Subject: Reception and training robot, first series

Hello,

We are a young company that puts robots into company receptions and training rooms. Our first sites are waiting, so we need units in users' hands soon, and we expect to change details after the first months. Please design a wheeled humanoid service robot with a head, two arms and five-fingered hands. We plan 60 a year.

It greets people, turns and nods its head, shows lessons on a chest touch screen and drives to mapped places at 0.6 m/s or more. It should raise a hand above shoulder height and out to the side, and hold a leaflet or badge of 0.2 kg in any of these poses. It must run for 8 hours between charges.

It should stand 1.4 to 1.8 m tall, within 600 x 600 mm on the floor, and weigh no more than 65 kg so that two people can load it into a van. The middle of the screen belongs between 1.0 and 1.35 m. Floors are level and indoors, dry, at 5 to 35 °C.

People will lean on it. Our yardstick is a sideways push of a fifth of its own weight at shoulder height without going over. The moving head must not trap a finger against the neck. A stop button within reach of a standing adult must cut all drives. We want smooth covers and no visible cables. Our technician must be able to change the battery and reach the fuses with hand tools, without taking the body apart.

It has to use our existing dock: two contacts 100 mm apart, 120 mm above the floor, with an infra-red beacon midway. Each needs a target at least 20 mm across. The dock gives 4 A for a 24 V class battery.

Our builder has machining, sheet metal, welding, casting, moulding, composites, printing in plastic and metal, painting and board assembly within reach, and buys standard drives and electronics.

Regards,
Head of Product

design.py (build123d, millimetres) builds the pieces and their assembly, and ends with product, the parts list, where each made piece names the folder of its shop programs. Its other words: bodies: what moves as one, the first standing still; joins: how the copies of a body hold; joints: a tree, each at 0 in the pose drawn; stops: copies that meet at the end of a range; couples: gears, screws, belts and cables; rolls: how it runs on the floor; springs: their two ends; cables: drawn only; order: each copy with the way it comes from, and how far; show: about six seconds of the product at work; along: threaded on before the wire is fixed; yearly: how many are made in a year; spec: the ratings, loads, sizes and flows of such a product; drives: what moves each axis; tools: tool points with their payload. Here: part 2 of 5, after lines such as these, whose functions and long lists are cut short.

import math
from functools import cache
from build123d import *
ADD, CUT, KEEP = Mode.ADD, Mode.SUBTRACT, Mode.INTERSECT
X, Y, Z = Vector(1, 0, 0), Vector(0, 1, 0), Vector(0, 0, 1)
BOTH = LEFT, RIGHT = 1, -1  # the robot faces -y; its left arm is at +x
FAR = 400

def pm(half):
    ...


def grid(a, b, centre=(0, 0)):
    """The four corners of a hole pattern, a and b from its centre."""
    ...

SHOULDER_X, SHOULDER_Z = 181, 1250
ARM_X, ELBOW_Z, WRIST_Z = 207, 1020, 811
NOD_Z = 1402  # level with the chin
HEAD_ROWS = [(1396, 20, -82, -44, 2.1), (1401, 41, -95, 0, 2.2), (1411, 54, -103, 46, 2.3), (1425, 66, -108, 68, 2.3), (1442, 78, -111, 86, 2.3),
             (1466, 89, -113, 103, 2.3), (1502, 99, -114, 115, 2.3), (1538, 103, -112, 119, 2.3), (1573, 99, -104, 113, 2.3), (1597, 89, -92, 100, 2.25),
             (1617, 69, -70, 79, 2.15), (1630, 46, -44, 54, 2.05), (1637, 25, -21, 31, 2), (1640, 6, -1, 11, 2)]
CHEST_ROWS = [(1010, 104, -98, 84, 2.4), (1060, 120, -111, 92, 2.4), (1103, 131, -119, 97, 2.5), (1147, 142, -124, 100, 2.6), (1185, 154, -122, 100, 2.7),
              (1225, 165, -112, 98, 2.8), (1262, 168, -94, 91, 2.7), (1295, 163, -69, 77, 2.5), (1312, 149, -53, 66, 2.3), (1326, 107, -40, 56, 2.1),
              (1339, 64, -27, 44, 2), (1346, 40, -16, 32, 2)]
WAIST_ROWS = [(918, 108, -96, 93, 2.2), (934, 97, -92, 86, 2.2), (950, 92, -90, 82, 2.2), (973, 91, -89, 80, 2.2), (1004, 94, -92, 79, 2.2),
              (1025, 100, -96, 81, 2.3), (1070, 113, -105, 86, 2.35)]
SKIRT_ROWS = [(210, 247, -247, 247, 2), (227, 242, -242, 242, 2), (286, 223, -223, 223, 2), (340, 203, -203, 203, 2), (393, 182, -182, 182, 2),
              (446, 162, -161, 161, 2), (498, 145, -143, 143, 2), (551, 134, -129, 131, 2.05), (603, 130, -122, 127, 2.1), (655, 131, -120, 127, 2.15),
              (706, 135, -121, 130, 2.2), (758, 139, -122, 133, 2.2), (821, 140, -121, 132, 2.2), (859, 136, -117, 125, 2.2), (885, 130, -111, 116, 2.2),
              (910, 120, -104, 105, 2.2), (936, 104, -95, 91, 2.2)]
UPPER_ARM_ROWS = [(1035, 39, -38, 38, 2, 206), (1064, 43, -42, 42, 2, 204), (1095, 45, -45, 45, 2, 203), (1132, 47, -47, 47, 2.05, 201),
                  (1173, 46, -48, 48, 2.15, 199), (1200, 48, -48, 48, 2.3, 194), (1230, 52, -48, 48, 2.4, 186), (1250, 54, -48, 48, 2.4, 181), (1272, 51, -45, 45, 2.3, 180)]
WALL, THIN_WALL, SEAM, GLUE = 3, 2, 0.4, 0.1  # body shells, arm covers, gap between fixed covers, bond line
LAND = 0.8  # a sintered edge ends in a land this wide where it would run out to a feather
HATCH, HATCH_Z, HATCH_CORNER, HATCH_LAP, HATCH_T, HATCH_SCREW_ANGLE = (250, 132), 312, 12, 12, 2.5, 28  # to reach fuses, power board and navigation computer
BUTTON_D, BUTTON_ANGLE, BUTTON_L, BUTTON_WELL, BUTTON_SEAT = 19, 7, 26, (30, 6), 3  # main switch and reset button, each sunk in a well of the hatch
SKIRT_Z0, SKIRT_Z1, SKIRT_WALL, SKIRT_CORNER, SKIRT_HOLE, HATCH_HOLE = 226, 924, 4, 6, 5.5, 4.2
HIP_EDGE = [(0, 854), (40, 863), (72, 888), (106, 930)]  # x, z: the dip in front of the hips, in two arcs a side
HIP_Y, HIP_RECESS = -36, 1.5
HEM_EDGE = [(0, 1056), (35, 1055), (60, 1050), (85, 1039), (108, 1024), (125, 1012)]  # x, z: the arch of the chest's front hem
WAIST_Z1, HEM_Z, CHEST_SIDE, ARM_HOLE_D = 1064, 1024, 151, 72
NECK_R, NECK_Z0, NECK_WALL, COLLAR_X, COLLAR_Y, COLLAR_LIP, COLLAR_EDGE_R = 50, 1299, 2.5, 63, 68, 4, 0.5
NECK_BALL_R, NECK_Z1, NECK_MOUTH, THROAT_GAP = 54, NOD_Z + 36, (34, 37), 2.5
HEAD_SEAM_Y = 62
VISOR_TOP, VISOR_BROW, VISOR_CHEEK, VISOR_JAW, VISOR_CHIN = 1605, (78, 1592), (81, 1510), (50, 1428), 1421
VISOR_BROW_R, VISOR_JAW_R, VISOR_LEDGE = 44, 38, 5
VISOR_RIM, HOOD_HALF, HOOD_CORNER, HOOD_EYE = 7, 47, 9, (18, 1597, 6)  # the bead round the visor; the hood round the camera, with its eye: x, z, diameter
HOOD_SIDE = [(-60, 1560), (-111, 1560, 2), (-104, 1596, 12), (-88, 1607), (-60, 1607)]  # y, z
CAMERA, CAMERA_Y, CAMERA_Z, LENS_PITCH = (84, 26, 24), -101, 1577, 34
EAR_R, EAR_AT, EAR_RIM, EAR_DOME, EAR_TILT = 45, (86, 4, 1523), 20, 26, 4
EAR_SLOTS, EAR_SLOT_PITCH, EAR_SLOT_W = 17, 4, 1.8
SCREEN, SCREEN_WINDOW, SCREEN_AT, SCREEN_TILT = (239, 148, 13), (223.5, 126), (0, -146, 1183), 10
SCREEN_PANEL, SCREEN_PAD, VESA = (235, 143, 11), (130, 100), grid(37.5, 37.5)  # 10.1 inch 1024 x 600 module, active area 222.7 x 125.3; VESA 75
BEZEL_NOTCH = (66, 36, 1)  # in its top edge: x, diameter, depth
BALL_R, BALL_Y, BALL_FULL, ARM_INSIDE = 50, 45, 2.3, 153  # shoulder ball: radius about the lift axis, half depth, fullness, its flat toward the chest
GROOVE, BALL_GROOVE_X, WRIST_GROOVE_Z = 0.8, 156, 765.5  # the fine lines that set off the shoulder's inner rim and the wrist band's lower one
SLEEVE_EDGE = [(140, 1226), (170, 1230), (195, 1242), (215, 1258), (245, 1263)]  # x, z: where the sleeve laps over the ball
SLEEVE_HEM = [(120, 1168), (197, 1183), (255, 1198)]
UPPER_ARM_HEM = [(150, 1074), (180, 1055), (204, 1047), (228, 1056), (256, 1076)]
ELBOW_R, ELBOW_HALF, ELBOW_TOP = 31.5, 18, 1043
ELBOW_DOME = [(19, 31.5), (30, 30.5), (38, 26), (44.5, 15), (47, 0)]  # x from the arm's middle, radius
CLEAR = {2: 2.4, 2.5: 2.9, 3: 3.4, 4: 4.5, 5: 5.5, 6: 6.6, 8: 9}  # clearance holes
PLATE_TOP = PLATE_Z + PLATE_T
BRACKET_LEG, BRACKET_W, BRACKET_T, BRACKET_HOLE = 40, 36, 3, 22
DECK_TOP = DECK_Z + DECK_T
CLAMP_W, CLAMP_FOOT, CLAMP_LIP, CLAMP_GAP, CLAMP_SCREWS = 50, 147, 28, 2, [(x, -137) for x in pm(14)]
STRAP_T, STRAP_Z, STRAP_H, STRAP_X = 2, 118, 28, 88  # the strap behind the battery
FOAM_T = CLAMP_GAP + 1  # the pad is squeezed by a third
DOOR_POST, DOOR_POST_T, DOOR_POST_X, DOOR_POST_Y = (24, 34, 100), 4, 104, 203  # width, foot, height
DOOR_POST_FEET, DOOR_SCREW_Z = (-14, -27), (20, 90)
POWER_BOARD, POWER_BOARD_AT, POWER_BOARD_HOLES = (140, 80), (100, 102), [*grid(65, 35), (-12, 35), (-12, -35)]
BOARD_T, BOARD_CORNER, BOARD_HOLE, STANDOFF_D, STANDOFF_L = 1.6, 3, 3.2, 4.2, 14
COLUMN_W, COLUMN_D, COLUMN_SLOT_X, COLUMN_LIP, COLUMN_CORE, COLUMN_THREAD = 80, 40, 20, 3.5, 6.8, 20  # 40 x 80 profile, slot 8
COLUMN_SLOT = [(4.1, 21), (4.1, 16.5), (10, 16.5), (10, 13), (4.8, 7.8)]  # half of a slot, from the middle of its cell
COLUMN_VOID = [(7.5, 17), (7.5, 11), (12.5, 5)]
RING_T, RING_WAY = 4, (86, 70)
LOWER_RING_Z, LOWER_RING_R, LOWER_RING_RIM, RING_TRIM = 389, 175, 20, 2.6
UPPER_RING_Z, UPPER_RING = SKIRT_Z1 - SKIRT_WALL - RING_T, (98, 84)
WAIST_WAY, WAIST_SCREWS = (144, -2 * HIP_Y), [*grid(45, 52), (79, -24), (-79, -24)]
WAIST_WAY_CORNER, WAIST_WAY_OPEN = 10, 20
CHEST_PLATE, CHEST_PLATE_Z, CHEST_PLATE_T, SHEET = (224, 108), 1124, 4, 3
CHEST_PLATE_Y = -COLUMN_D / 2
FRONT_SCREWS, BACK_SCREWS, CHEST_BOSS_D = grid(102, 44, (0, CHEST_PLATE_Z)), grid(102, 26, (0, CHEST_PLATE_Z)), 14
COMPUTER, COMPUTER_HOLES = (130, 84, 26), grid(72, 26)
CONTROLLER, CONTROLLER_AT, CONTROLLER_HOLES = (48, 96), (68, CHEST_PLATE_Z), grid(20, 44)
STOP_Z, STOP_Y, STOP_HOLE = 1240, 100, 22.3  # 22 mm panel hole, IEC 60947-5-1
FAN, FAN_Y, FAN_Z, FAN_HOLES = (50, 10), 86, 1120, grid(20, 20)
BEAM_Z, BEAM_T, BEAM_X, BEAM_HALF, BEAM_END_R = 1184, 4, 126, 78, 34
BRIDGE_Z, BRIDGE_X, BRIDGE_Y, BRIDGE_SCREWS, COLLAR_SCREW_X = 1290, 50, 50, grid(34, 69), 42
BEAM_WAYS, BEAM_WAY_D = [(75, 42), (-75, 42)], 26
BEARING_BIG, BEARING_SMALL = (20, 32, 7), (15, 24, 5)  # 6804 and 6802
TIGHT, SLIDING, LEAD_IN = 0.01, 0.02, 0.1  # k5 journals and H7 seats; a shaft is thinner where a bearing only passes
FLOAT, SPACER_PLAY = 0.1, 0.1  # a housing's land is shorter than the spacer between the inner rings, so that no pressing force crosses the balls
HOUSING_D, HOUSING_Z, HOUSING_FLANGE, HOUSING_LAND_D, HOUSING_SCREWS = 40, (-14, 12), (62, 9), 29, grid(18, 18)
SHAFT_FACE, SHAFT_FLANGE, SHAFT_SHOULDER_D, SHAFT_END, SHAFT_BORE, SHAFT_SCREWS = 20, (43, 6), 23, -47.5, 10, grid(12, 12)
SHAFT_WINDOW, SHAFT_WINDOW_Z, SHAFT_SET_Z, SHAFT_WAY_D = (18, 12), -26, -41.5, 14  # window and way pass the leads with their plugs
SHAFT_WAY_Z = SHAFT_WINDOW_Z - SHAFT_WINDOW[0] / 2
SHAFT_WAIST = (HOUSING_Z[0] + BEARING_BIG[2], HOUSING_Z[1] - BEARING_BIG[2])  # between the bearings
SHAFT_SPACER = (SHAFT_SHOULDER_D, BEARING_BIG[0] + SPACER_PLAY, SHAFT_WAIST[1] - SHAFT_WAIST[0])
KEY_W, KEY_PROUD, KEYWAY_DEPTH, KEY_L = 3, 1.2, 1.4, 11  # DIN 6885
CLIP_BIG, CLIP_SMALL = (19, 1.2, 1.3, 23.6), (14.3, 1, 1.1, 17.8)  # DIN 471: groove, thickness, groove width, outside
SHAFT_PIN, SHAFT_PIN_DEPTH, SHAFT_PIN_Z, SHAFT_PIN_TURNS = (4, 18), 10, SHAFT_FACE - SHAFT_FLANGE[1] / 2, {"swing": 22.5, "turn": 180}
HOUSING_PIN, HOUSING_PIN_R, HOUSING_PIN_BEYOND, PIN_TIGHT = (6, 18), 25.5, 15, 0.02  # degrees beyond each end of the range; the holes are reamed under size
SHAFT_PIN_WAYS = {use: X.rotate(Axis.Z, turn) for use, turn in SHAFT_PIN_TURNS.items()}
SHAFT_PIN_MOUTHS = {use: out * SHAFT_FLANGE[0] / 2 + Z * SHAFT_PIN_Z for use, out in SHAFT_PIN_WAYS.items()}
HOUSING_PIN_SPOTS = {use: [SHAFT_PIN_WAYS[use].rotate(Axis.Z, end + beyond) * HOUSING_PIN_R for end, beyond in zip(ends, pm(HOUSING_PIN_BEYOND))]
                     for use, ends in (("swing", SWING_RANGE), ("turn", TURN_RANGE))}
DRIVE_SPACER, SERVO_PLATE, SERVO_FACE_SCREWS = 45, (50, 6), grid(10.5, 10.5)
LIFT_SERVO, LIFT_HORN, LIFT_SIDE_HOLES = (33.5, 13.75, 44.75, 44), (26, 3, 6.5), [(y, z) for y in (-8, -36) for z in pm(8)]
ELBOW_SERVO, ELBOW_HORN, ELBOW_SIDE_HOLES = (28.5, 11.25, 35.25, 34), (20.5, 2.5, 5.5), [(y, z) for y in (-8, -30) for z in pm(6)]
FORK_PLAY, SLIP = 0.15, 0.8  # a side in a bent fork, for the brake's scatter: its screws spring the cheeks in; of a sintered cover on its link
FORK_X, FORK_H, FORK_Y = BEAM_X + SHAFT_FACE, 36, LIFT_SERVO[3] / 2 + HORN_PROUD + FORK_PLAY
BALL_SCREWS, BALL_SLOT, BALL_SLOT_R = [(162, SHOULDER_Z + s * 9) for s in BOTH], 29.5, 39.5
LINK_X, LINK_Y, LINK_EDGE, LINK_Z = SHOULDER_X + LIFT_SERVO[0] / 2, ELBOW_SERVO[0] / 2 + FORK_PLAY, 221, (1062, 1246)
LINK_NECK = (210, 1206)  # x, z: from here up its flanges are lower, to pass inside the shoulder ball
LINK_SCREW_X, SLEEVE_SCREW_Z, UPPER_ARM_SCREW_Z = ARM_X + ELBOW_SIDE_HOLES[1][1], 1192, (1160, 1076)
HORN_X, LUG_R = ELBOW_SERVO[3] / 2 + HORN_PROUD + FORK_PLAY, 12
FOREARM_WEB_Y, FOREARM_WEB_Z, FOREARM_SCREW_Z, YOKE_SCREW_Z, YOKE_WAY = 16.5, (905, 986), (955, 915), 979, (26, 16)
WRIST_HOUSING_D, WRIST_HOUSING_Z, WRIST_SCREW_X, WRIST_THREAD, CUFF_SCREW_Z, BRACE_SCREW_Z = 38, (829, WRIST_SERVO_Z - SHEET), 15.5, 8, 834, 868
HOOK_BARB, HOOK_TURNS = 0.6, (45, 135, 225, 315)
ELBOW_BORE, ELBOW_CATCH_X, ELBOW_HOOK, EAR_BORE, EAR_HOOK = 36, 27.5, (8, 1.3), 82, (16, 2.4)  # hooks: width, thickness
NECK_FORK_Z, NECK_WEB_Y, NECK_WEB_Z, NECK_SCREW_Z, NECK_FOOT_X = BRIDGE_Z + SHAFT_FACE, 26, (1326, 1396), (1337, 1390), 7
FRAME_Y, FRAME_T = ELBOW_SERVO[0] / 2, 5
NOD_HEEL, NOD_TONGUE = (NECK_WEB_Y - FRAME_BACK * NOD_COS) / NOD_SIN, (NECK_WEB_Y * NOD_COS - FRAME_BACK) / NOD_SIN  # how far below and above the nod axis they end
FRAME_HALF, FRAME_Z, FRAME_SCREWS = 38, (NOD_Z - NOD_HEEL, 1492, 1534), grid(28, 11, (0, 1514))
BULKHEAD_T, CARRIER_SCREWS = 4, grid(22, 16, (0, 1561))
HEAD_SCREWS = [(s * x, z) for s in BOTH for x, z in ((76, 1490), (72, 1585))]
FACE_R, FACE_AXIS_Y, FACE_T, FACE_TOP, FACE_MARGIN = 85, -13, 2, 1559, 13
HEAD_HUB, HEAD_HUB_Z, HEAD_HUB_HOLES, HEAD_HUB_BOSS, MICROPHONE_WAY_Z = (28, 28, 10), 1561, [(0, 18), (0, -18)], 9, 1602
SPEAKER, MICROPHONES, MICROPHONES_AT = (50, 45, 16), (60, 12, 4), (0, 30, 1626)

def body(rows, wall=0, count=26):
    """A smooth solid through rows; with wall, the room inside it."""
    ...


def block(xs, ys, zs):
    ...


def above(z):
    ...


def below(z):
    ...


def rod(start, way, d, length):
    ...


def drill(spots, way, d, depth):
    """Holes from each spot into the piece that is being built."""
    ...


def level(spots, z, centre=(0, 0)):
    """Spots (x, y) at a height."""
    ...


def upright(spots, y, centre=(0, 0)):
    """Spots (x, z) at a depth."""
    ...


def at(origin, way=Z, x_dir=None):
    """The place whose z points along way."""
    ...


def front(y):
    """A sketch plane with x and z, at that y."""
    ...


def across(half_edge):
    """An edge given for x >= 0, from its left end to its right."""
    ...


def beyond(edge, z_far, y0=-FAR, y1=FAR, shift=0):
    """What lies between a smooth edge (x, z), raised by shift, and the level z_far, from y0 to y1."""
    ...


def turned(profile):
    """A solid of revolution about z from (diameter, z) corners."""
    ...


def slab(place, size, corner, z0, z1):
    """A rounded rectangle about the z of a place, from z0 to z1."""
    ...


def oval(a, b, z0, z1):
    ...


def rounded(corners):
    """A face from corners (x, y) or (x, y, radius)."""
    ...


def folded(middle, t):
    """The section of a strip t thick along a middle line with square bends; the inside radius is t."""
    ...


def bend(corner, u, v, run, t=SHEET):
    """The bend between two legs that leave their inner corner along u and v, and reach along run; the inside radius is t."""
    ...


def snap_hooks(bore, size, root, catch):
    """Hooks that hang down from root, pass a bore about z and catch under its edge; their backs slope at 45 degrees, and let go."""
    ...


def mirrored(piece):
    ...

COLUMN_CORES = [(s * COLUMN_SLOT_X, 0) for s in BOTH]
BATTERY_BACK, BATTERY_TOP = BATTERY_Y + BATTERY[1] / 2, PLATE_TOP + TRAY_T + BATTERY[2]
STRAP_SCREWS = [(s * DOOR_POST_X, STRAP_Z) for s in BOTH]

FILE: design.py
@cache
def make_battery_strap():
    """Bears on the battery's back and reaches over it; its ears are screwed to the door posts from behind."""
    t = STRAP_T
    web, ear, top = BATTERY_BACK + t / 2, DOOR_POST_Y + t / 2, BATTERY_TOP + CLAMP_GAP + t / 2
    half = [(STRAP_X, web), (STRAP_X, ear), (DOOR_POST_X + 9, ear)]
    with BuildPart() as part:
        with BuildSketch(Plane.XY.offset(STRAP_Z)):
            add(folded([(-x, y) for x, y in half[::-1]] + half, t))
        extrude(amount=STRAP_H / 2, both=True)
        with BuildSketch(Plane.YZ):
            add(folded([(web, STRAP_Z), (web, top), (web - CLAMP_LIP, top)], t))
        extrude(amount=CLAMP_W / 2, both=True)
        drill(upright(STRAP_SCREWS, DOOR_POST_Y), Y, CLEAR[4], t)
    return part.part


@cache
def make_clamp_pad():
    return slab(Location(), (CLAMP_W - 4, CLAMP_LIP - 8), 3, 0, FOAM_T)


@cache
def make_door_post():
    """Its back stands on y = 0 and its foot points forward."""
    (width, foot, height), t = DOOR_POST, DOOR_POST_T
    with BuildPart() as part:
        with BuildSketch(Plane.YZ):
            add(folded([(-foot, t / 2), (-t / 2, t / 2), (-t / 2, height)], t))
        extrude(amount=width / 2, both=True)
        fillet(part.edges().filter_by(Axis.Z).group_by(Axis.Y)[0] + part.edges().filter_by(Axis.Y).group_by(Axis.Z)[-1], 4)
        drill([(0, y, 0) for y in DOOR_POST_FEET], Z, CLEAR[5], t)
        drill([(0, 0, z) for z in (*DOOR_SCREW_Z, STRAP_Z - PLATE_TOP)], -Y, 4, t)
    return part.part


def board(size, holes):
    with BuildPart() as part:
        with BuildSketch():
            RectangleRounded(*size, BOARD_CORNER)
            with Locations(*holes):
                Circle(BOARD_HOLE / 2, mode=CUT)
        extrude(amount=BOARD_T)
    return part.part


@cache
def make_power_board():
    return board(POWER_BOARD, POWER_BOARD_HOLES)


@cache
def make_body_controller():
    return board(CONTROLLER, CONTROLLER_HOLES)


# ================================================================ column and its rings
COLUMN_L = BEAM_Z - DECK_TOP


def column_section():
    slot = rounded(COLUMN_SLOT + [(-x, y) for x, y in COLUMN_SLOT[::-1]])
    quarter = COLUMN_VOID + [(x, -y) for x, y in COLUMN_VOID[::-1]]
    with BuildSketch() as profile:
        RectangleRounded(COLUMN_W, COLUMN_D, 3)
        add([Pos(s * COLUMN_SLOT_X, 0) * Rot(0, 0, turn) * slot for s in BOTH for turn in (0, 180, -90 * s)], mode=CUT)
        add(rounded(quarter + [(-x, -y) for x, y in quarter]), mode=CUT)
        with Locations(*COLUMN_CORES):
            Circle(COLUMN_CORE / 2, mode=CUT)
    return profile.sketch


@cache
def make_column():
    with BuildPart() as part:
        extrude(column_section(), amount=COLUMN_L)
        drill(level(COLUMN_CORES, 0), Z, 8, COLUMN_THREAD)
        drill(level(COLUMN_CORES, COLUMN_L), -Z, 8, COLUMN_THREAD)
    return part.part


RING_BOLTS = [(s * (COLUMN_W / 2 + BRACKET_HOLE), 0) for s in BOTH]


@cache
def make_lower_ring():
    with BuildPart() as part:
        with BuildSketch():
            Circle(LOWER_RING_R)
            RectangleRounded(*RING_WAY, 6, mode=CUT)
        extrude(amount=RING_T)
        with BuildSketch() as windows:
            Circle(LOWER_RING_R - LOWER_RING_RIM)
            Rectangle(FAR, RING_WAY[1] + 30, mode=CUT)
            fillet([v for v in windows.vertices() if abs(v.Y) > 1], 12)
        extrude(amount=RING_T, mode=CUT)
        drill(level(RING_BOLTS, 0), Z, CLEAR[8], RING_T)
    return part.part


@cache
def make_upper_ring():
    with BuildPart() as part:
        with BuildSketch():
            RectangleRounded(2 * UPPER_RING[0], 2 * UPPER_RING[1], UPPER_RING[1] - 4)
            RectangleRounded(*RING_WAY, 6, mode=CUT)
        extrude(amount=RING_T)
        drill(level(RING_BOLTS, 0), Z, CLEAR[8], RING_T)
        drill(level(WAIST_SCREWS, 0), Z, 4, RING_T)
    return part.part


# ================================================================ skirt, waist and chest
def skirt_body(wall=0, z0=SKIRT_Z0):
    with BuildPart() as part:
        add(body(SKIRT_ROWS, wall))
        add(block(pm(FAR), pm(FAR), (z0, SKIRT_Z1 - wall)), mode=KEEP)
        fillet(part.faces().sort_by(Axis.Z)[-1].edges(), SKIRT_CORNER - wall)
    return part.part


def hip_edge():
    """The dip in front of the hips, (x, z)."""
    tip, first, second, end = HIP_EDGE
    with BuildLine() as line:
        inner = TangentArc(tip, first, tangent=(1, 0))
        outer = TangentArc(first, second, tangent=inner % 1)
        TangentArc(second, end, tangent=outer % 1)
        mirror(about=Plane.YZ)
    return Wire(line.edges())


def hip_dip(shift=0):
    with BuildPart() as part:
        with BuildSketch(front(HIP_Y - shift)):
            with BuildLine():
                add(Pos(0, shift) * hip_edge())
                Line(*[(s * HIP_EDGE[-1][0], HIP_EDGE[-1][1] + shift) for s in BOTH])
            make_face()
        extrude(amount=FAR / 2)
    return part.part


def waist_way():
    """The way for column and cables, open toward the hip insert."""
    return slab(Pos(0, -WAIST_WAY_OPEN / 2), (WAIST_WAY[0], WAIST_WAY[1] + WAIST_WAY_OPEN), WAIST_WAY_CORNER, SKIRT_Z1 - 10, SKIRT_Z1 + 10)


HATCH_AT, HATCH_GAP, HATCH_INSERT_PROUD = at((0, 0, HATCH_Z), Y, X), 0.3, 0.5


def hatchway(lap=0):
    return slab(HATCH_AT, [v + 2 * lap for v in HATCH], HATCH_CORNER + lap, 0, FAR)


@cache
def skirt_spot(angle, z):
    """The place on the skirt's outside, angle from the back, with z pointing out."""
    return at(*max(body(SKIRT_ROWS).find_intersection_points(Axis((0, 0, z), Y.rotate(Axis.Z, angle))), key=lambda hit: hit[0].Y))


def hatch_seats():
    return [skirt_spot(angle, HATCH_Z + z) for z in pm((HATCH[1] + HATCH_LAP) / 2) for angle in pm(HATCH_SCREW_ANGLE)]


BUTTONS = [skirt_spot(angle, HATCH_Z) * Pos(0, 0, HATCH_GAP + HATCH_T - BUTTON_WELL[1]) for angle in pm(BUTTON_ANGLE)]  # main switch, reset: the floors of their wells


@cache
def make_hatch():
    with BuildPart() as part:
        add(body(SKIRT_ROWS, -HATCH_GAP - HATCH_T) & hatchway(HATCH_LAP))
        add(body(SKIRT_ROWS, -HATCH_GAP), mode=CUT)
        for seat in hatch_seats():
            add([seat * rod((0, 0, z), Z, d, 5) for z, d in ((HATCH_INSERT_PROUD - 5, 6), (0, HATCH_HOLE), (HATCH_T, 7))], mode=CUT)
        for floor in BUTTONS:
            add(floor * rod((0, 0, -BUTTON_SEAT), Z, BUTTON_WELL[0] + 2 * HATCH_T, BUTTON_SEAT + BUTTON_WELL[1] - 1.5))
            add([floor * rod((0, 0, 0), Z, BUTTON_WELL[0], 10), floor * rod((0, 0, 0), -Z, BUTTON_D + 0.4, BUTTON_SEAT)], mode=CUT)
    return part.part


@cache
def make_skirt():
    with BuildPart() as part:
        add(skirt_body())
        add(skirt_body(SKIRT_WALL, SKIRT_Z0 - 5), mode=CUT)
        add([hip_dip(), waist_way(), hatchway()], mode=CUT)
        add([seat * rod((0, 0, 1), -Z, 4, SKIRT_WALL + 2) for seat in hatch_seats()], mode=CUT)  # for inserts
        drill(level([p for p in WAIST_SCREWS if p[1] > HIP_Y], SKIRT_Z1), -Z, SKIRT_HOLE, 2 * SKIRT_WALL)
    return part.part


@cache
def make_hip_insert():
    with BuildPart() as part:
        add(body(SKIRT_ROWS, HIP_RECESS) & hip_dip(1.5 * SEAM) & below(SKIRT_Z1))
        add(body(SKIRT_ROWS, HIP_RECESS + WALL) & below(SKIRT_Z1 - SKIRT_WALL), mode=CUT)
        drill(level([p for p in WAIST_SCREWS if p[1] < HIP_Y], SKIRT_Z1), -Z, CLEAR[4], 2 * SKIRT_WALL)
    return part.part


@cache
def make_waist():
    with BuildPart() as part:
        add(body(WAIST_ROWS, 0, 12) & above(SKIRT_Z1) & below(WAIST_Z1))
        add(body(WAIST_ROWS, WALL, 12) & above(SKIRT_Z1 + WALL), mode=CUT)
        add(slab(Location(), WAIST_WAY, WAIST_WAY_CORNER, SKIRT_Z1 - 1, SKIRT_Z1 + 2 * WALL), mode=CUT)
        drill(level(WAIST_SCREWS, SKIRT_Z1), Z, CLEAR[4], WALL)
    return part.part


SCREEN_PLACE = Pos(SCREEN_AT) * Rot(90 - SCREEN_TILT, 0, 0)  # z out of the glass, y up
SCREEN_BACK = -SCREEN[2]
CHEST_PLATE_FRONT = CHEST_PLATE_Y - CHEST_PLATE_T
BACK_SEAT = CHEST_PLATE_Y + 7  # where the heads of the chest's back screws bear


@cache
def chest_shell():
    with BuildPart() as room:
        add(body(CHEST_ROWS, WALL) & block(pm(CHEST_SIDE - WALL), pm(FAR), (0, 2000)))
        add(slab(SCREEN_PLACE, [v - 2 * WALL for v in SCREEN_PAD], 7, SCREEN_BACK - 45, SCREEN_BACK - WALL))
        add(rod((0, STOP_Y - WALL, STOP_Z), -Y, 42, 20))
        add(slab(at((0, FAN_Y, FAN_Z), Y), (FAN[0] + 2,) * 2, 4, 0, 30) - rod((0, FAN_Y, FAN_Z), Y, FAN[0] - 3, 30), mode=CUT)
        drill(upright(FRONT_SCREWS, CHEST_PLATE_FRONT), -Y, CHEST_BOSS_D, 120)
        drill(upright(BACK_SCREWS, 0), Y, CHEST_BOSS_D, 120)
    with BuildPart() as part:
        add(body(CHEST_ROWS) & block(pm(CHEST_SIDE), pm(FAR), (HEM_Z, 2000)))
        add(slab(SCREEN_PLACE, SCREEN_PAD, 10, SCREEN_BACK - 40, SCREEN_BACK))
        add(rod((0, STOP_Y, STOP_Z), -Y, 48, 15))
        add(room.part, mode=CUT)
        add(beyond(across(HEM_EDGE), 1000, -FAR, -10), mode=CUT)
        add(oval(COLLAR_X, COLLAR_Y, BRIDGE_Z - 10, 1400), mode=CUT)
        drill([(-FAR / 2, 0, SHOULDER_Z)], X, ARM_HOLE_D, FAR)
    return part.part


@cache
def make_chest_front():
    with BuildPart() as part:
        add(chest_shell() & block(pm(FAR), (-FAR, 0), (0, 2000)))
        drill(upright(FRONT_SCREWS, CHEST_PLATE_FRONT), -Y, 5, 11)  # for inserts
        add([SCREEN_PLACE * rod((x, y, 0), -Z, CLEAR[4], 20) for x, y in VESA] + [SCREEN_PLACE * rod((0, 0, 0), -Z, 24, 20)], mode=CUT)
    return part.part


@cache
def make_chest_back():
    with BuildPart() as part:
        add(chest_shell() & block(pm(FAR), (0, FAR), (0, 2000)))
        add([rod(p, -Y, CHEST_BOSS_D, -CHEST_PLATE_Y) for p in upright(BACK_SCREWS, 0)])
        drill(upright(BACK_SCREWS, BACK_SEAT), Y, 9, 140)
        drill(upright(BACK_SCREWS, CHEST_PLATE_Y), Y, CLEAR[4], 10)
        drill([(0, STOP_Y, STOP_Z)], -Y, STOP_HOLE, 10)
        drill(upright(FAN_HOLES, FAN_Y, (0, FAN_Z)), Y, 2.3, 8)
        with BuildSketch(front(FAN_Y)):
            for k in range(-3, 4):
                with Locations((0, FAN_Z + 6 * k)):
                    SlotOverall(2 * math.sqrt(22 ** 2 - (6 * k) ** 2), 3.5)
        extrude(amount=30, dir=Y, mode=CUT)
    return part.part


@cache
def make_screen_bezel():
    with BuildPart() as part:
        add(slab(Location(), SCREEN, 4, SCREEN_BACK, 0))
        fillet(part.edges().group_by(Axis.Z)[-1], 1)
        add(slab(Location(), [v + 0.6 for v in SCREEN_PANEL], 2, SCREEN_BACK, SCREEN_BACK + SCREEN_PANEL[2] + GLUE), mode=CUT)
        add(slab(Pos(0, 2), SCREEN_WINDOW, 1, SCREEN_BACK, 1), mode=CUT)
        x, d, depth = BEZEL_NOTCH
        drill([(x, (SCREEN[1] + d) / 2 - depth, 0)], -Z, d, SCREEN[2])
    return part.part


@cache
def make_collar():
    with BuildPart() as part:
        add(body(CHEST_ROWS, -1) & oval(COLLAR_X - SEAM, COLLAR_Y - SEAM, BRIDGE_Z, 1400))
        add(oval(COLLAR_X - COLLAR_LIP, COLLAR_Y - COLLAR_LIP, BRIDGE_Z, 1400) - body(CHEST_ROWS, 2.5), mode=CUT)
        drill([(0, 0, BRIDGE_Z + WALL)], Z, 2 * NECK_R + 4, 100)
        bore = part.faces().filter_by(GeomType.CYLINDER).edges().filter_by(GeomType.BSPLINE)
        lip = Wire.combine(part.faces().filter_by(GeomType.EXTRUSION).sort_by(SortBy.AREA)[0].edges().filter_by(GeomType.BSPLINE)).sort_by(Axis.Z)[-1]
        fillet([*bore, *lip.edges()], COLLAR_EDGE_R)
        drill([(0, 0, BRIDGE_Z)], Z, HOUSING_FLANGE[0] + 1, WALL)
        drill([(s * COLLAR_SCREW_X, 0, BRIDGE_Z) for s in BOTH], Z, CLEAR[4], WALL)
    return part.part


# ================================================================ shoulder frame
@cache
def make_chest_plate():
    """Lies on z = 0 with its y upward in the robot and its z toward the front."""
    centred = lambda spots: level(spots, 0, (0, -CHEST_PLATE_Z))
    with BuildPart() as part:
        with BuildSketch():
            RectangleRounded(*CHEST_PLATE, 8)
        extrude(amount=CHEST_PLATE_T)
        drill(level(COLUMN_CORES, 0), Z, CLEAR[8], CHEST_PLATE_T)
        drill(centred(FRONT_SCREWS), Z, CLEAR[4], CHEST_PLATE_T)
        drill(centred(BACK_SCREWS) + level(COMPUTER_HOLES, 0), Z, 4, CHEST_PLATE_T)
        drill(level(CONTROLLER_HOLES, 0, (CONTROLLER_AT[0], 0)), Z, STANDOFF_D, CHEST_PLATE_T)
    return part.part


SWING_AT = {s: at((s * BEAM_X, 0, SHOULDER_Z), X * s, Y * s) for s in BOTH}  # z outward, y up
TURN_AT = Pos(0, 0, BRIDGE_Z)


def drive_holes(place):
    add([place * rod((0, 0, 0), -Z, HOUSING_D + 0.3, BEAM_T)] + [place * rod(p, -Z, CLEAR[4], BEAM_T) for p in level(HOUSING_SCREWS, 0)], mode=CUT)


@cache
def make_shoulder_beam():
    t, top = BEAM_T, SHOULDER_Z + BEAM_END_R
    with BuildPart() as part:
        with BuildSketch(Plane.XY.offset(BEAM_Z)):
            half = [(BEAM_X - 2 * t, BEAM_END_R), (BEAM_X - 18, BEAM_END_R, 6), (BEAM_X - 40, BEAM_HALF, 12)]
            side = half + [(-p[0], *p[1:]) for p in half[::-1]]
            add(rounded(side + [(-p[0], -p[1], *p[2:]) for p in side]))
            with Locations(*BEAM_WAYS):
                Circle(BEAM_WAY_D / 2, mode=CUT)
        extrude(amount=t)
        for s in BOTH:
            add(bend((s * (BEAM_X - t), -BEAM_END_R, BEAM_Z + t), X * -s, Z, Y * 2 * BEAM_END_R, t))
            with BuildSketch(Plane.YZ.offset(s * BEAM_X)):
                add(rounded([(-BEAM_END_R, BEAM_Z + 2 * t), (BEAM_END_R, BEAM_Z + 2 * t), (BEAM_END_R, top, 24), (-BEAM_END_R, top, 24)]))
            extrude(amount=t, dir=X * -s)
            drive_holes(SWING_AT[s])
        drill(level(COLUMN_CORES, BEAM_Z), Z, CLEAR[8], t)
        drill(level(BRIDGE_SCREWS, BEAM_Z), Z, 4, t)
    return part.part


@cache
def make_neck_bridge():
    t = BEAM_T
    foot, leg, top = BEAM_Z + 1.5 * t, BRIDGE_Y + t / 2, BRIDGE_Z - t / 2
    with BuildPart() as part:
        with BuildSketch(Plane.YZ):
            add(folded([(-BEAM_HALF, foot), (-leg, foot), (-leg, top), (leg, top), (leg, foot), (BEAM_HALF, foot)], t))
        extrude(amount=BRIDGE_X, both=True)
        drive_holes(TURN_AT)
        drill([(s * COLLAR_SCREW_X, 0, BRIDGE_Z) for s in BOTH], -Z, 4, t)
        drill(level(BRIDGE_SCREWS, BEAM_Z + t), Z, CLEAR[4], t)
        add(slab(at((0, 0, SHOULDER_Z - 10), Y, X), (56, 60), 10, -BEAM_HALF, BEAM_HALF), mode=CUT)  # for the cables and a key
    return part.part


@cache
def make_bearing_housing():
    seat, width, (z0, z1), (flange_d, flange_t), d = BEARING_BIG[1] + SLIDING, BEARING_BIG[2], HOUSING_Z, HOUSING_FLANGE, HOUSING_D
    with BuildPart() as part:
        add(turned([(seat + 0.8, z0), (d - 1, z0), (d, z0 + 0.5), (d, 0), (flange_d, 0), (flange_d, flange_t - 0.5), (flange_d - 1, flange_t), (d, flange_t),
                    (d, z1 - 0.5), (d - 1, z1), (seat + 0.8, z1), (seat, z1 - 0.4), (seat, z1 - width), (HOUSING_LAND_D, z1 - width),
                    (HOUSING_LAND_D, z0 + width + FLOAT), (seat, z0 + width + FLOAT), (seat, z0 + 0.4)]))  # 6804 seats
        drill(level(HOUSING_SCREWS, 0), Z, CLEAR[4], flange_t)
        for spots in HOUSING_PIN_SPOTS.values():
            drill(spots, Z, HOUSING_PIN[0] - PIN_TIGHT, flange_t)
    return part.part

@cache
def make_hollow_shaft():
    d, tail, (flange_d, flange_t), (groove_d, _, groove_w, _), (z0, z1) = BEARING_BIG[0] + TIGHT, BEARING_BIG[0] - LEAD_IN, SHAFT_FLANGE, CLIP_BIG, HOUSING_Z
    with BuildPart() as part:
        add(turned([(SHAFT_BORE + 0.8, SHAFT_END), (tail - 1.6, SHAFT_END), (tail, SHAFT_END + 0.8), (tail, z0 - groove_w), (groove_d, z0 - groove_w), (groove_d, z0), (d, z0),
                    (d, SHAFT_WAIST[0]), (tail, SHAFT_WAIST[0]), (tail, SHAFT_WAIST[1]), (d, SHAFT_WAIST[1]),
                    (d, z1), (SHAFT_SHOULDER_D, z1), (SHAFT_SHOULDER_D, SHAFT_FACE - flange_t), (flange_d, SHAFT_FACE - flange_t), (flange_d, SHAFT_FACE - 0.5),
                    (flange_d - 1, SHAFT_FACE), (SHAFT_WAY_D + 0.8, SHAFT_FACE), (SHAFT_WAY_D, SHAFT_FACE - 0.4), (SHAFT_WAY_D, SHAFT_WAY_Z), (SHAFT_BORE, SHAFT_WAY_Z),
                    (SHAFT_BORE, SHAFT_END + 0.4)]))  # 6804 journals, DIN 471 groove
        drill(level(SHAFT_SCREWS, SHAFT_FACE), -Z, 4, flange_t)
        for use, out in SHAFT_PIN_WAYS.items():
            drill([SHAFT_PIN_MOUTHS[use]], -out, SHAFT_PIN[0] - PIN_TIGHT, SHAFT_PIN_DEPTH)
        add(block((0, SHAFT_BORE / 2 + KEYWAY_DEPTH), pm(KEY_W / 2), (SHAFT_END, SHAFT_FACE)), mode=CUT)  # DIN 6885 keyway
        drill([(0, 0, SHAFT_SET_Z)], Y, 5, d)
        with BuildSketch(Plane.XZ):
            with Locations((0, SHAFT_WINDOW_Z)):
                SlotOverall(*SHAFT_WINDOW, rotation=90)
        extrude(amount=d, dir=Y, mode=CUT)  # the cables leave here
    return part.part


@cache
def make_shaft_spacer():
    return tube(*SHAFT_SPACER)


@cache
def make_servo_plate():
    side, t = SERVO_PLATE
    with BuildPart() as part:
        with BuildSketch():
            RectangleRounded(side, side, 6)
            Circle(8, mode=CUT)
        extrude(amount=t)
        drill(level(HOUSING_SCREWS, 0), Z, 4, t)
        drill(level(SERVO_FACE_SCREWS, 0), Z, CLEAR[3], t)
    return part.part


# ================================================================ neck and head
def horn_holes(horn):
    return grid(horn[2], horn[2])


def yoke_link(axis_z, web_y, web_z, cheek):
    """A channel whose two cheeks, with corners (y, z), reach up to a servo's horn and idler"""
    t, flat = SHEET, HORN_X - SHEET
    with BuildPart() as part:
        add(block(pm(flat), (web_y, web_y + t), web_z))
        for s in BOTH:
            add(bend((s * HORN_X, web_y, web_z[0]), X * -s, -Y, Z * (web_z[1] - web_z[0])))
            with BuildSketch(Plane.YZ.offset(s * HORN_X)):
                add(rounded(cheek))
                with Locations(*[(y, axis_z + z) for y, z in horn_holes(ELBOW_HORN)]):
                    Circle(CLEAR[ELBOW_HORN[1]] / 2, mode=CUT)
            extrude(amount=t, dir=X * s)
    return part.part


@cache
def make_neck_fork():
    """Each cheek stands on a foot of its own, so that a knock on the head loads the cheeks in their plane."""
    t, y, flat, top = SHEET, NECK_WEB_Y - SHEET, HORN_X - SHEET, NOD_Z + LUG_R
    with BuildPart() as part:
        add(yoke_link(NOD_Z, NECK_WEB_Y, NECK_WEB_Z, [(y, NECK_FORK_Z + 2 * t), (y, top, 12), (-y, top, 12), (-y, NECK_FORK_Z + 2 * t)]))
        add(block(pm(HORN_X - 4), (NECK_WEB_Y, NECK_WEB_Y + t), (NECK_WEB_Z[1], NOD_Z + NOD_TONGUE)))  # the upper nod stop
        for s in BOTH:
            add(bend((s * HORN_X, -y, NECK_FORK_Z + t), X * -s, Z, Y * 2 * y))
            with BuildSketch(Plane.XY.offset(NECK_FORK_Z)):
                add(rounded([(s * flat, y), (s * NECK_FOOT_X, y, 3), (s * NECK_FOOT_X, -y, 3), (s * flat, -y)]))
            extrude(amount=t, dir=Z)
        drill([(0, 0, NECK_FORK_Z)], Z, SHAFT_WAY_D + 4, t)  # round the cable bush
        drill(level(SHAFT_SCREWS, NECK_FORK_Z), Z, CLEAR[4], t)
        drill([(0, NECK_WEB_Y, z) for z in NECK_SCREW_Z], Y, 3, t)
    return part.part


COVER_BOSS_D, COVER_SEAT, COVER_BORE = 10, 5, 6.4  # covers are held by M3 screws from behind, sunk in bosses


def cover_bosses(spots):
    return [rod(p, Y, COVER_BOSS_D, 40) for p in spots]


def cover_holes(spots, seat=COVER_SEAT):
    drill(spots, Y, CLEAR[3], seat)
    drill([Vector(p) + Y * seat for p in spots], Y, COVER_BORE, 40)


NECK_SCREWS = [(0, NECK_WEB_Y + SHEET, z) for z in NECK_SCREW_Z]


def neck_ball(grow=0):
    """Round about the nod axis, and as wide as the neck."""
    with BuildPart() as part:
        with BuildSketch(Plane.XY.offset(NOD_Z)):
            Ellipse(NECK_R - 0.5 + grow, NECK_BALL_R + grow)
            split(bisect_by=Plane.XZ)
        revolve(axis=Axis((0, 0, NOD_Z), X))
    return part.part


def neck_body(inside=0):
    with BuildPart() as part:
        add([rod((0, 0, NECK_Z0), Z, 2 * (NECK_R - inside), NOD_Z - NECK_Z0), neck_ball(-inside)])
    return part.part


@cache
def make_neck_sleeve():
    with BuildPart() as part:
        add(neck_body() & below(NECK_Z1))
        add(neck_body(NECK_WALL).cut(*cover_bosses(NECK_SCREWS)), mode=CUT)
        add(oval(*NECK_MOUTH, NOD_Z, NECK_Z1), mode=CUT)
        add(block(pm(FRAME_HALF + SLIP), (FRAME_Y - SLIP, FRAME_Y + FRAME_T + SLIP), (NOD_Z, NECK_Z1)), mode=CUT)  # it comes down over the head frame
        cover_holes(NECK_SCREWS)
    return part.part


NOD_AT = at((0, 0, NOD_Z), X, -Y)  # a servo with its tail up
FRAME_SERVO_SCREWS = [(x, NOD_Z - along) for along, x in ELBOW_SIDE_HOLES]


@cache
def make_head_frame():
    (z0, z1, z2), stem = FRAME_Z, HORN_X - 4
    half = [(stem, z0, 4), (stem, NECK_Z1 + 8, 8), (FRAME_HALF, z1, 6), (FRAME_HALF, z2, 6)]
    with BuildPart() as part:
        with BuildSketch(front(FRAME_Y)):
            add(rounded(half + [(-x, z, r) for x, z, r in half[::-1]]))
        extrude(amount=FRAME_T, dir=Y)
        drill(upright(FRAME_SERVO_SCREWS, FRAME_Y), Y, CLEAR[3], FRAME_T)
        drill(upright(FRAME_SCREWS, FRAME_Y), Y, CLEAR[4], FRAME_T)
    return part.part


def visor_outline(grow=0):
    """The visor from the front, (x, z)."""
    flip = lambda p: (-p[0], p[1])
    with BuildSketch() as outline:
        with BuildLine():
            ThreePointArc(flip(VISOR_BROW), (0, VISOR_TOP), VISOR_BROW)
            ThreePointArc(VISOR_BROW, VISOR_CHEEK, VISOR_JAW)
            ThreePointArc(VISOR_JAW, (0, VISOR_CHIN), flip(VISOR_JAW))
            ThreePointArc(flip(VISOR_JAW), flip(VISOR_CHEEK), flip(VISOR_BROW))
        make_face()
        fillet(outline.vertices().group_by(Axis.Y)[-1], VISOR_BROW_R)
        fillet(outline.vertices().group_by(Axis.Y)[0], VISOR_JAW_R)
        if grow:
            offset(amount=grow)
    return outline.sketch.face()


def visor_prism(grow=0):
    return Solid.extrude(front(-30) * visor_outline(grow), Y * -FAR / 2)


def visor_cone(skin, grow, count=48):
    """From the middle of the head through the line where the visor's outline meets a skin: it cuts the walls about square."""
    apex, line = Vector(0, FACE_AXIS_Y, (VISOR_TOP + VISOR_CHIN) / 2), (front(0) * visor_outline(grow)).outer_wire()
    rays = [min((hit for hit, _ in skin.find_intersection_points(Axis(line @ (k / count), -Y))), key=lambda p: p.Y) - apex for k in range(count)]
    turns = [k / count for k in range(count + 1)]
    return Solid.make_loft([Wire(Edge.make_spline([apex + ray * ahead / -ray.Y for ray in rays], periodic=True, parameters=turns)) for ahead in (15, 115)], ruled=True)


EAR_PLACES = [at((s * EAR_AT[0], *EAR_AT[1:]), Vector(s, 0, -math.tan(math.radians(EAR_TILT))), Y * s) for s in BOTH]  # z outward, y up
CAMERA_PLACE = at((0, CAMERA_Y, CAMERA_Z), -Y, X)
BULKHEAD_Y = FRAME_Y - BULKHEAD_T
HEAD_HUB_SEATS = upright(HEAD_HUB_HOLES, BULKHEAD_Y, (0, HEAD_HUB_Z))
MICROPHONE_PORTS = [(x, 0) for x in (-24, -8, 8, 24)]


@cache
def head_shell():
    mic_x, mic_y, mic_z = MICROPHONES_AT
    with BuildPart() as room:
        add(body(HEAD_ROWS, WALL))
        add(visor_cone(body(HEAD_ROWS, WALL), VISOR_LEDGE) - body(HEAD_ROWS, 2 * WALL), mode=CUT)
        add([p * rod((0, 0, -WALL), Z, 2 * (EAR_R + WALL), 40) for p in EAR_PLACES], mode=CUT)
        add(block(pm(FRAME_HALF + 6), (BULKHEAD_Y, FRAME_Y), (FRAME_Z[1], 1700)), mode=CUT)
        add([block((s * (FRAME_HALF + 3), s * (FRAME_HALF + 6)), (BULKHEAD_Y - 16, BULKHEAD_Y), (FRAME_Z[1], 1700)) for s in BOTH], mode=CUT)
        drill(upright(FRAME_SCREWS, FRAME_Y), -Y, 11, 12)
        drill(HEAD_HUB_SEATS, Y, 8, HEAD_HUB_BOSS)
        add([block((x - math.copysign(6, x), math.copysign(FAR, x)), (HEAD_SEAM_Y - 12, HEAD_SEAM_Y + 25), (z - 6, z + 6)) for x, z in HEAD_SCREWS], mode=CUT)
        add(slab(Pos(mic_x, mic_y), MICROPHONES, 2, mic_z, 1700), mode=CUT)
    with BuildPart() as part:
        add(body(HEAD_ROWS))
        add(room.part, mode=CUT)
        add(neck_ball(THROAT_GAP), mode=CUT)
    return part.part


@cache
def make_head_front():
    with BuildPart() as part:
        add(head_shell() & block(pm(FAR), (-FAR, HEAD_SEAM_Y), (0, 2000)))
        ledge = body(HEAD_ROWS, WALL + 0.3)
        add(visor_prism(SEAM) - ledge, mode=CUT)
        add(visor_cone(body(HEAD_ROWS, LAND), SEAM) - ledge, mode=CUT)
        add(visor_cone(ledge, -VISOR_LEDGE), mode=CUT)
        add([p * rod((0, 0, 0), Z, 2 * (EAR_R + SEAM), 40) for p in EAR_PLACES] + [p * rod((0, 0, 0), -Z, SPEAKER[1] + 0.6, 5) for p in EAR_PLACES], mode=CUT)
        slot = block((EAR_BORE / 2 - EAR_HOOK[1] - 2.5, EAR_R), pm(EAR_HOOK[0] / 2 + 0.5), (-5, 0)) & rod((0, 0, 0), -Z, EAR_BORE, 5)
        add([p * Rot(0, 0, turn) * slot for p in EAR_PLACES for turn in HOOK_TURNS], mode=CUT)  # for the ear caps' hooks
        drill(upright(FRAME_SCREWS, FRAME_Y), -Y, 5, 10)  # for inserts
        drill(upright(CARRIER_SCREWS, FRAME_Y), -Y, CLEAR[3], BULKHEAD_T)
        drill([(0, FRAME_Y, MICROPHONE_WAY_Z)], -Y, 14, BULKHEAD_T)
        drill(HEAD_HUB_SEATS, Y, 2.3, HEAD_HUB_BOSS)
        drill(upright(HEAD_SCREWS, HEAD_SEAM_Y), -Y, 2.3, 10)
        drill(level(MICROPHONE_PORTS, MICROPHONES_AT[2], MICROPHONES_AT), Z, 2, 20)
    return part.part


@cache
def make_head_back():
    with BuildPart() as part:
        add(head_shell() & block(pm(FAR), (HEAD_SEAM_Y, FAR), (0, 2000)))
        cover_holes(upright(HEAD_SCREWS, HEAD_SEAM_Y), 4)
    return part.part


CAMERA_WINDOW, CAMERA_WINDOW_CORNER = (CAMERA[0] + 1, CAMERA[1] + 1), 5.5
VISOR_OUT, VISOR_IN = 0.05, WALL + 0.2  # its faces, below the head's skin
RIM_GAP, HOOD_GAP = 0.1, 0.9  # glue gaps above that skin: the formed sheet stays thicker at the brow


@cache
def make_visor():
    with BuildPart() as part:
        add(body(HEAD_ROWS, VISOR_OUT) & visor_prism())
        add(body(HEAD_ROWS, VISOR_IN), mode=CUT)
        add(slab(CAMERA_PLACE, CAMERA_WINDOW, CAMERA_WINDOW_CORNER, -40, 20), mode=CUT)
    return part.part


@cache
def make_visor_rim():
    """A bead from one side of the hood round the chin to the other."""
    line = Wire((front(0) * visor_outline(-VISOR_RIM / 2 - 0.7) & block((0, FAR), pm(1), (0, 2000))).edges().filter_by(GeomType.CIRCLE))
    skin = body(HEAD_ROWS)
    half = [min((hit for hit, _ in skin.find_intersection_points(Axis(line @ (k / 16), -Y))), key=lambda p: p.Y) for k in range(15)]
    with BuildPart() as hood:
        with BuildSketch(Plane.YZ):
            add(rounded(HOOD_SIDE))
        extrude(amount=HOOD_HALF, both=True)
        add(slab(at((0, 0, HOOD_SIDE[0][1] + 40), -Y, X), (2 * HOOD_HALF, 80), HOOD_CORNER, 0, FAR), mode=KEEP)
        add(visor_prism(), mode=KEEP)
        add(body(HEAD_ROWS, -HOOD_GAP), mode=CUT)
    with BuildPart() as part:
        with BuildLine():
            path = Spline(*[(-p.X, p.Y, p.Z) for p in half[:0:-1]], *half)
        with BuildSketch(Plane(path @ 0, z_dir=path % 0)):
            Circle(VISOR_RIM / 2)
        sweep()
        add(body(HEAD_ROWS, -RIM_GAP), mode=CUT)
        add(hood.part)
        add(slab(CAMERA_PLACE, CAMERA_WINDOW, CAMERA_WINDOW_CORNER, -40, 20), mode=CUT)
        drill([(HOOD_EYE[0], CAMERA_Y + 2, HOOD_EYE[1])], -Y, HOOD_EYE[2], 10)
    return part.part


@cache
def make_ear_cap():
    with BuildPart() as part:
        for inside, mode in ((0, ADD), (THIN_WALL, CUT)):
            with BuildSketch(Plane.XZ):
                with BuildLine():
                    r = EAR_R - inside
                    crown = TangentArc((0, EAR_DOME - inside), (r - 3, EAR_RIM - inside), tangent=(1, 0))
                    edge = TangentArc(crown @ 1, (r, EAR_RIM - inside - 3.5), tangent=crown % 1)
                    Polyline(edge @ 1, (r, 0), (0, 0), crown @ 0)
                make_face()
            revolve(axis=Axis.Z, mode=mode)
        with BuildSketch(Plane.XY.offset(EAR_RIM - 6)):
            for k in range(EAR_SLOTS):
                y = (k - (EAR_SLOTS - 1) / 2) * EAR_SLOT_PITCH
                with Locations((0, y)):
                    SlotOverall(2 * math.sqrt((EAR_R - 10) ** 2 - y * y), EAR_SLOT_W)
        extrude(amount=EAR_DOME, mode=CUT)
        add(snap_hooks(EAR_BORE, EAR_HOOK, EAR_RIM - 0.7, -WALL))
    return part.part


def face_sheet(r0, r1):
    """A sheet curved about the face's upright axis, cut to the visor's outline."""
    with BuildPart() as part:
        add(rod((0, FACE_AXIS_Y, VISOR_CHIN), Z, 2 * r1, FACE_TOP - VISOR_CHIN))
        add(rod((0, FACE_AXIS_Y, VISOR_CHIN), Z, 2 * r0, FACE_TOP - VISOR_CHIN), mode=CUT)
        add(visor_prism(-FACE_MARGIN), mode=KEEP)
    return part.part


CAMERA_BACK = CAMERA_Y + CAMERA[2]


@cache
def make_face_carrier():
    r = FACE_R - FACE_T - GLUE
    with BuildPart() as part:
        add(face_sheet(r - WALL, r))
        add(visor_cone(rod((0, FACE_AXIS_Y, NOD_Z), Z, 2 * r - WALL, FAR), -FACE_MARGIN), mode=KEEP)
        add(block(pm(CAMERA[0] / 2 - 6), (CAMERA_BACK + GLUE, CAMERA_BACK + WALL), (FACE_TOP - 22, CAMERA_Z + 10)))
        add(block(pm(CAMERA[0] / 2 - 6), (-FAR, CAMERA_BACK + WALL), (FACE_TOP - 4, FACE_TOP - 1)) & rod((0, FACE_AXIS_Y, FACE_TOP - 9), Z, 2 * r - 2, 9))
        add([rod(p, -Y, 8, BULKHEAD_Y - CAMERA_BACK - 1) for p in upright(CARRIER_SCREWS, BULKHEAD_Y)])
        drill(upright(CARRIER_SCREWS, BULKHEAD_Y), -Y, 2.3, 12)
        drill([(0, CAMERA_BACK + WALL, CAMERA_Z), (0, FACE_AXIS_Y - r + 6, FACE_TOP - 45)], -Y, 14, 8)  # for the plugs of camera and face
    return part.part


# ================================================================ arm; the left one, where the right is its mirror image
@cache
def make_shoulder_fork():
    t, half = SHEET, FORK_H / 2
    with BuildPart() as part:
        with BuildSketch(Plane.XY.offset(SHOULDER_Z)):
            end, leg = SHOULDER_X + 15, FORK_Y + t / 2
            add(folded([(end, -leg), (FORK_X + t / 2, -leg), (FORK_X + t / 2, leg), (end, leg)], t))
        extrude(amount=half, both=True)
        fillet(part.edges().filter_by(Axis.Y).group_by(Axis.X)[-1], 14)
        drill([(FORK_X, 0, SHOULDER_Z)], X, SHAFT_WAY_D, t)
        drill([(FORK_X, y, SHOULDER_Z + z) for y, z in SHAFT_SCREWS], X, CLEAR[4], t)
        drill(upright(horn_holes(LIFT_HORN), -FORK_Y - t, (SHOULDER_X, SHOULDER_Z)), Y, CLEAR[LIFT_HORN[1]], 2 * (FORK_Y + t))
        drill(upright(BALL_SCREWS, -FORK_Y - t), Y, 3, 2 * (FORK_Y + t))
    return part.part


def ball_body(inside=0):
    turns = [math.radians(a) for a in range(-90, 91, 15)]
    reach = lambda t: (abs(math.cos(t)) ** BALL_FULL + abs(math.sin(t)) ** BALL_FULL) ** (-1 / BALL_FULL)
    profile = [(SHOULDER_X, (BALL_Y - inside) * reach(t) * math.sin(t), SHOULDER_Z - (BALL_R - inside) * reach(t) * math.cos(t)) for t in turns]
    half = Face(Wire([Edge.make_spline(profile, [-Z, Z]), Edge.make_line(profile[-1], profile[0])]))
    return Solid.revolve(half, 360, Axis((SHOULDER_X, 0, SHOULDER_Z), Y))


BALL_SEATS = upright(BALL_SCREWS, FORK_Y + SHEET)


@cache
def make_shoulder_ball_left():
    with BuildPart() as part:
        add(ball_body())
        add(ball_body(2.5).cut(*cover_bosses(BALL_SEATS)), mode=CUT)
        add(block((0, ARM_INSIDE), pm(FAR), (0, 2000)), mode=CUT)
        add(block((BALL_GROOVE_X, BALL_GROOVE_X + GROOVE), pm(FAR), (0, 2000)) - ball_body(GROOVE), mode=CUT)
        add(block((0, FAR), pm(BALL_SLOT), (0, SHOULDER_Z + 2)).cut(*cover_bosses(BALL_SEATS)), mode=CUT)  # the arm lifts in this slot
        add(block((0, FAR), pm(BALL_SLOT + 3), (0, SHOULDER_Z + 2)) - rod((SHOULDER_X, -BALL_Y, SHOULDER_Z), Y, 2 * BALL_SLOT_R, 2 * BALL_Y), mode=CUT)  # the land on its edges
        add(block((SHOULDER_X, FAR), pm(LINK_Y + SHEET + 1), (0, SHOULDER_Z + 9)), mode=CUT)  # under the sleeve
        cover_holes(BALL_SEATS)
    return part.part


@cache
def make_shoulder_ball_right():
    return mirrored(make_shoulder_ball_left())


LINK_BACK = LINK_Y + SHEET
SLEEVE_SEATS = [(LINK_SCREW_X - 3, LINK_BACK, SLEEVE_SCREW_Z + 2)]
UPPER_ARM_SEATS = [(LINK_SCREW_X, LINK_BACK, z) for z in UPPER_ARM_SCREW_Z]
LIFT_LINK_SCREWS = [(y, SHOULDER_Z + along) for along, y in LIFT_SIDE_HOLES]
ELBOW_LINK_SCREWS = [(LINK_SCREW_X, ELBOW_Z - along) for along, z in ELBOW_SIDE_HOLES if z > 0]


@cache
def make_upper_link():
    t, (z0, z1), flat = SHEET, LINK_Z, LINK_Y - SHEET
    inner = LINK_X + t
    with BuildPart() as part:
        with BuildSketch(Plane.YZ.offset(LINK_X)):
            add(rounded([(-flat, z0), (flat, z0), (flat, z1), (-flat, z1)]))
            with Locations((0, 1130)):
                SlotOverall(80, 10, rotation=90, mode=CUT)  # the cable passes here
        extrude(amount=t)
        for s in BOTH:
            add(bend((inner, s * LINK_Y, z0), X, Y * -s, Z * (z1 - z0)))
            with BuildSketch(front(s * LINK_Y)):
                add(rounded([(inner + t, ELBOW_Z + 1, 4), (LINK_EDGE, ELBOW_Z + 1, 4), (LINK_EDGE, LINK_NECK[1] - 10, 6), (*LINK_NECK, 6), (LINK_NECK[0], z1, 3), (inner + t, z1)]))
            extrude(amount=t, dir=Y * s)
            with Locations(*[at(p, Y * s) for p in upright(ELBOW_LINK_SCREWS, s * LINK_BACK)]):
                CounterSinkHole(CLEAR[3] / 2, 6.8 / 2, t, 90)
        drill([(LINK_X, y, z) for y, z in LIFT_LINK_SCREWS], X, CLEAR[3], t)
        drill(SLEEVE_SEATS + UPPER_ARM_SEATS, -Y, 3, 2 * LINK_BACK)
    return part.part


@cache
def make_shoulder_sleeve_left():
    with BuildPart() as part:
        add(body(UPPER_ARM_ROWS, 0, 14) & block((ARM_INSIDE, FAR), pm(FAR), (0, 2000)))
        add(body(UPPER_ARM_ROWS, THIN_WALL, 14).cut(block((0, ARM_INSIDE + THIN_WALL), pm(FAR), (0, SHOULDER_Z - 40)), *cover_bosses(SLEEVE_SEATS)), mode=CUT)
        add([beyond(SLEEVE_EDGE, 1400), beyond(SLEEVE_HEM, 1000)], mode=CUT)
        cover_holes(SLEEVE_SEATS)
    return part.part


@cache
def make_shoulder_sleeve_right():
    return mirrored(make_shoulder_sleeve_left())


def dome_outline(grow=0):
    """Half of an elbow cheek: x from the arm's middle, and radius."""
    edge = [(ELBOW_DOME[0][0] - grow / 2, ELBOW_DOME[0][1] + grow), *[(x + grow * (x > 35), r + grow * (r > 0)) for x, r in ELBOW_DOME[1:]]]
    return Face(Wire([Edge.make_spline(edge, [X, -Y]), Edge.make_line(edge[-1], (edge[0][0], 0)), Edge.make_line((edge[0][0], 0), edge[0])]))


def dome(grow=0):
    return Solid.revolve(dome_outline(grow), 360, Axis.X)


def cheek_relief():
    """The room that the forearm's cheeks sweep."""
    sweep = Solid.extrude(Plane.XZ.offset(1) * dome_outline(1.6), Y * -60)
    one = [dome(1.5), sweep]
    return [Pos(ARM_X, 0, ELBOW_Z) * piece for piece in one + [p.mirror(Plane.YZ) for p in one]]


# The hand's lead comes down behind the elbow servo and leaves the drum at its bottom; as the elbow bends it lies on the drum, in a groove of the yoke
ELBOW_WAY, ELBOW_WAY_D, ELBOW_SLOT_Y, ELBOW_GROOVE = (ARM_X - 10, LINK_BACK + 5), 9, (-14, 10), 6
ELBOW_NECK = THIN_WALL  # the elbow cover's neck lies between the link and the upper arm's lower boss
ELBOW_SPIGOT = (205, 72, 1055)  # x, diameter, top: it stands in the upper arm and roofs the cheeks' room
ELBOW_WAY_WALL, ELBOW_WAY_SILL = 1.5, 1034  # between the lead's way and the link; the flat where that way breaks out of the drum


@cache
def make_upper_arm_left():
    seats = [UPPER_ARM_SEATS[0], Vector(UPPER_ARM_SEATS[1]) + Y * ELBOW_NECK]
    with BuildPart() as part:
        add(body(UPPER_ARM_ROWS, 0, 14))
        add(body(UPPER_ARM_ROWS, THIN_WALL, 14).cut(*cover_bosses(seats)), mode=CUT)
        add([beyond(SLEEVE_HEM, 1400, shift=-SEAM), beyond(UPPER_ARM_HEM, 1000)], mode=CUT)
        for room in cheek_relief():
            add(room, mode=CUT)
        cover_holes(seats[:1])
        cover_holes(seats[1:], COVER_SEAT - ELBOW_NECK)
    return part.part


@cache
def make_upper_arm_right():
    return mirrored(make_upper_arm_left())


@cache
def make_elbow_cover_left():
    x0, x1, z1 = ARM_X - ELBOW_HALF, ARM_X + ELBOW_HALF, UPPER_ARM_SCREW_Z[1] + 7
    with BuildPart() as part:
        add(body(UPPER_ARM_ROWS, 0, 14) & beyond(UPPER_ARM_HEM, ELBOW_TOP, shift=-SEAM))
        add(rod((ELBOW_SPIGOT[0], 0, ELBOW_TOP), Z, ELBOW_SPIGOT[1], ELBOW_SPIGOT[2] - ELBOW_TOP))
        for room in cheek_relief():
            add(room, mode=CUT)
        add(rod((x0, 0, ELBOW_Z), X, 2 * ELBOW_R, 2 * ELBOW_HALF))
        add(block((x0 + 14, x1), (LINK_BACK, LINK_BACK + ELBOW_NECK), (ELBOW_Z, z1)))
        add(block((x0, x1), (-LINK_BACK - SLIP, LINK_BACK), (ELBOW_Z - 13, z1)), mode=CUT)
        add(block((x0 - 2, x1 + 2), (-LINK_BACK - SLIP, LINK_BACK), (ELBOW_Z, z1)), mode=CUT)  # the horns pass here
        add(rod((x0, 0, ELBOW_Z), X, 2 * (ELBOW_R - THIN_WALL), 2 * ELBOW_HALF) & below(ELBOW_Z + 12), mode=CUT)
        add(rod((*ELBOW_WAY, z1), -Z, ELBOW_WAY_D, z1 - ELBOW_Z) & block(pm(FAR), (LINK_BACK + ELBOW_WAY_WALL, FAR), (0, 2000)), mode=CUT)
        add(block([ELBOW_WAY[0] + x for x in pm(ELBOW_WAY_D / 2)], (ELBOW_WAY[1], FAR), (ELBOW_WAY_SILL, ELBOW_TOP)), mode=CUT)
        add(slab(Pos(ARM_X, sum(ELBOW_SLOT_Y) / 2), (ELBOW_WAY_D, ELBOW_SLOT_Y[1] - ELBOW_SLOT_Y[0]), 4, ELBOW_Z - ELBOW_R - 1, ELBOW_Z - 20), mode=CUT)
        drill(UPPER_ARM_SEATS[1:], Y, CLEAR[3], ELBOW_NECK)
    return part.part


@cache
def make_elbow_cover_right():
    return mirrored(make_elbow_cover_left())


# From here down both arms share their pieces, which are drawn about the forearm's own upright axis.
FOREARM_BACK = FOREARM_WEB_Y + SHEET
YOKE_SEATS, FOREARM_SEATS = [(0, FOREARM_BACK, YOKE_SCREW_Z)], [(0, FOREARM_BACK, z) for z in FOREARM_SCREW_Z]
BRACE_SEAT = (0, WRIST_HOUSING_D / 2, BRACE_SCREW_Z)  # the cover braces the wrist housing against the link
WRIST_SCREWS = [(s * WRIST_SCREW_X, 0) for s in BOTH]
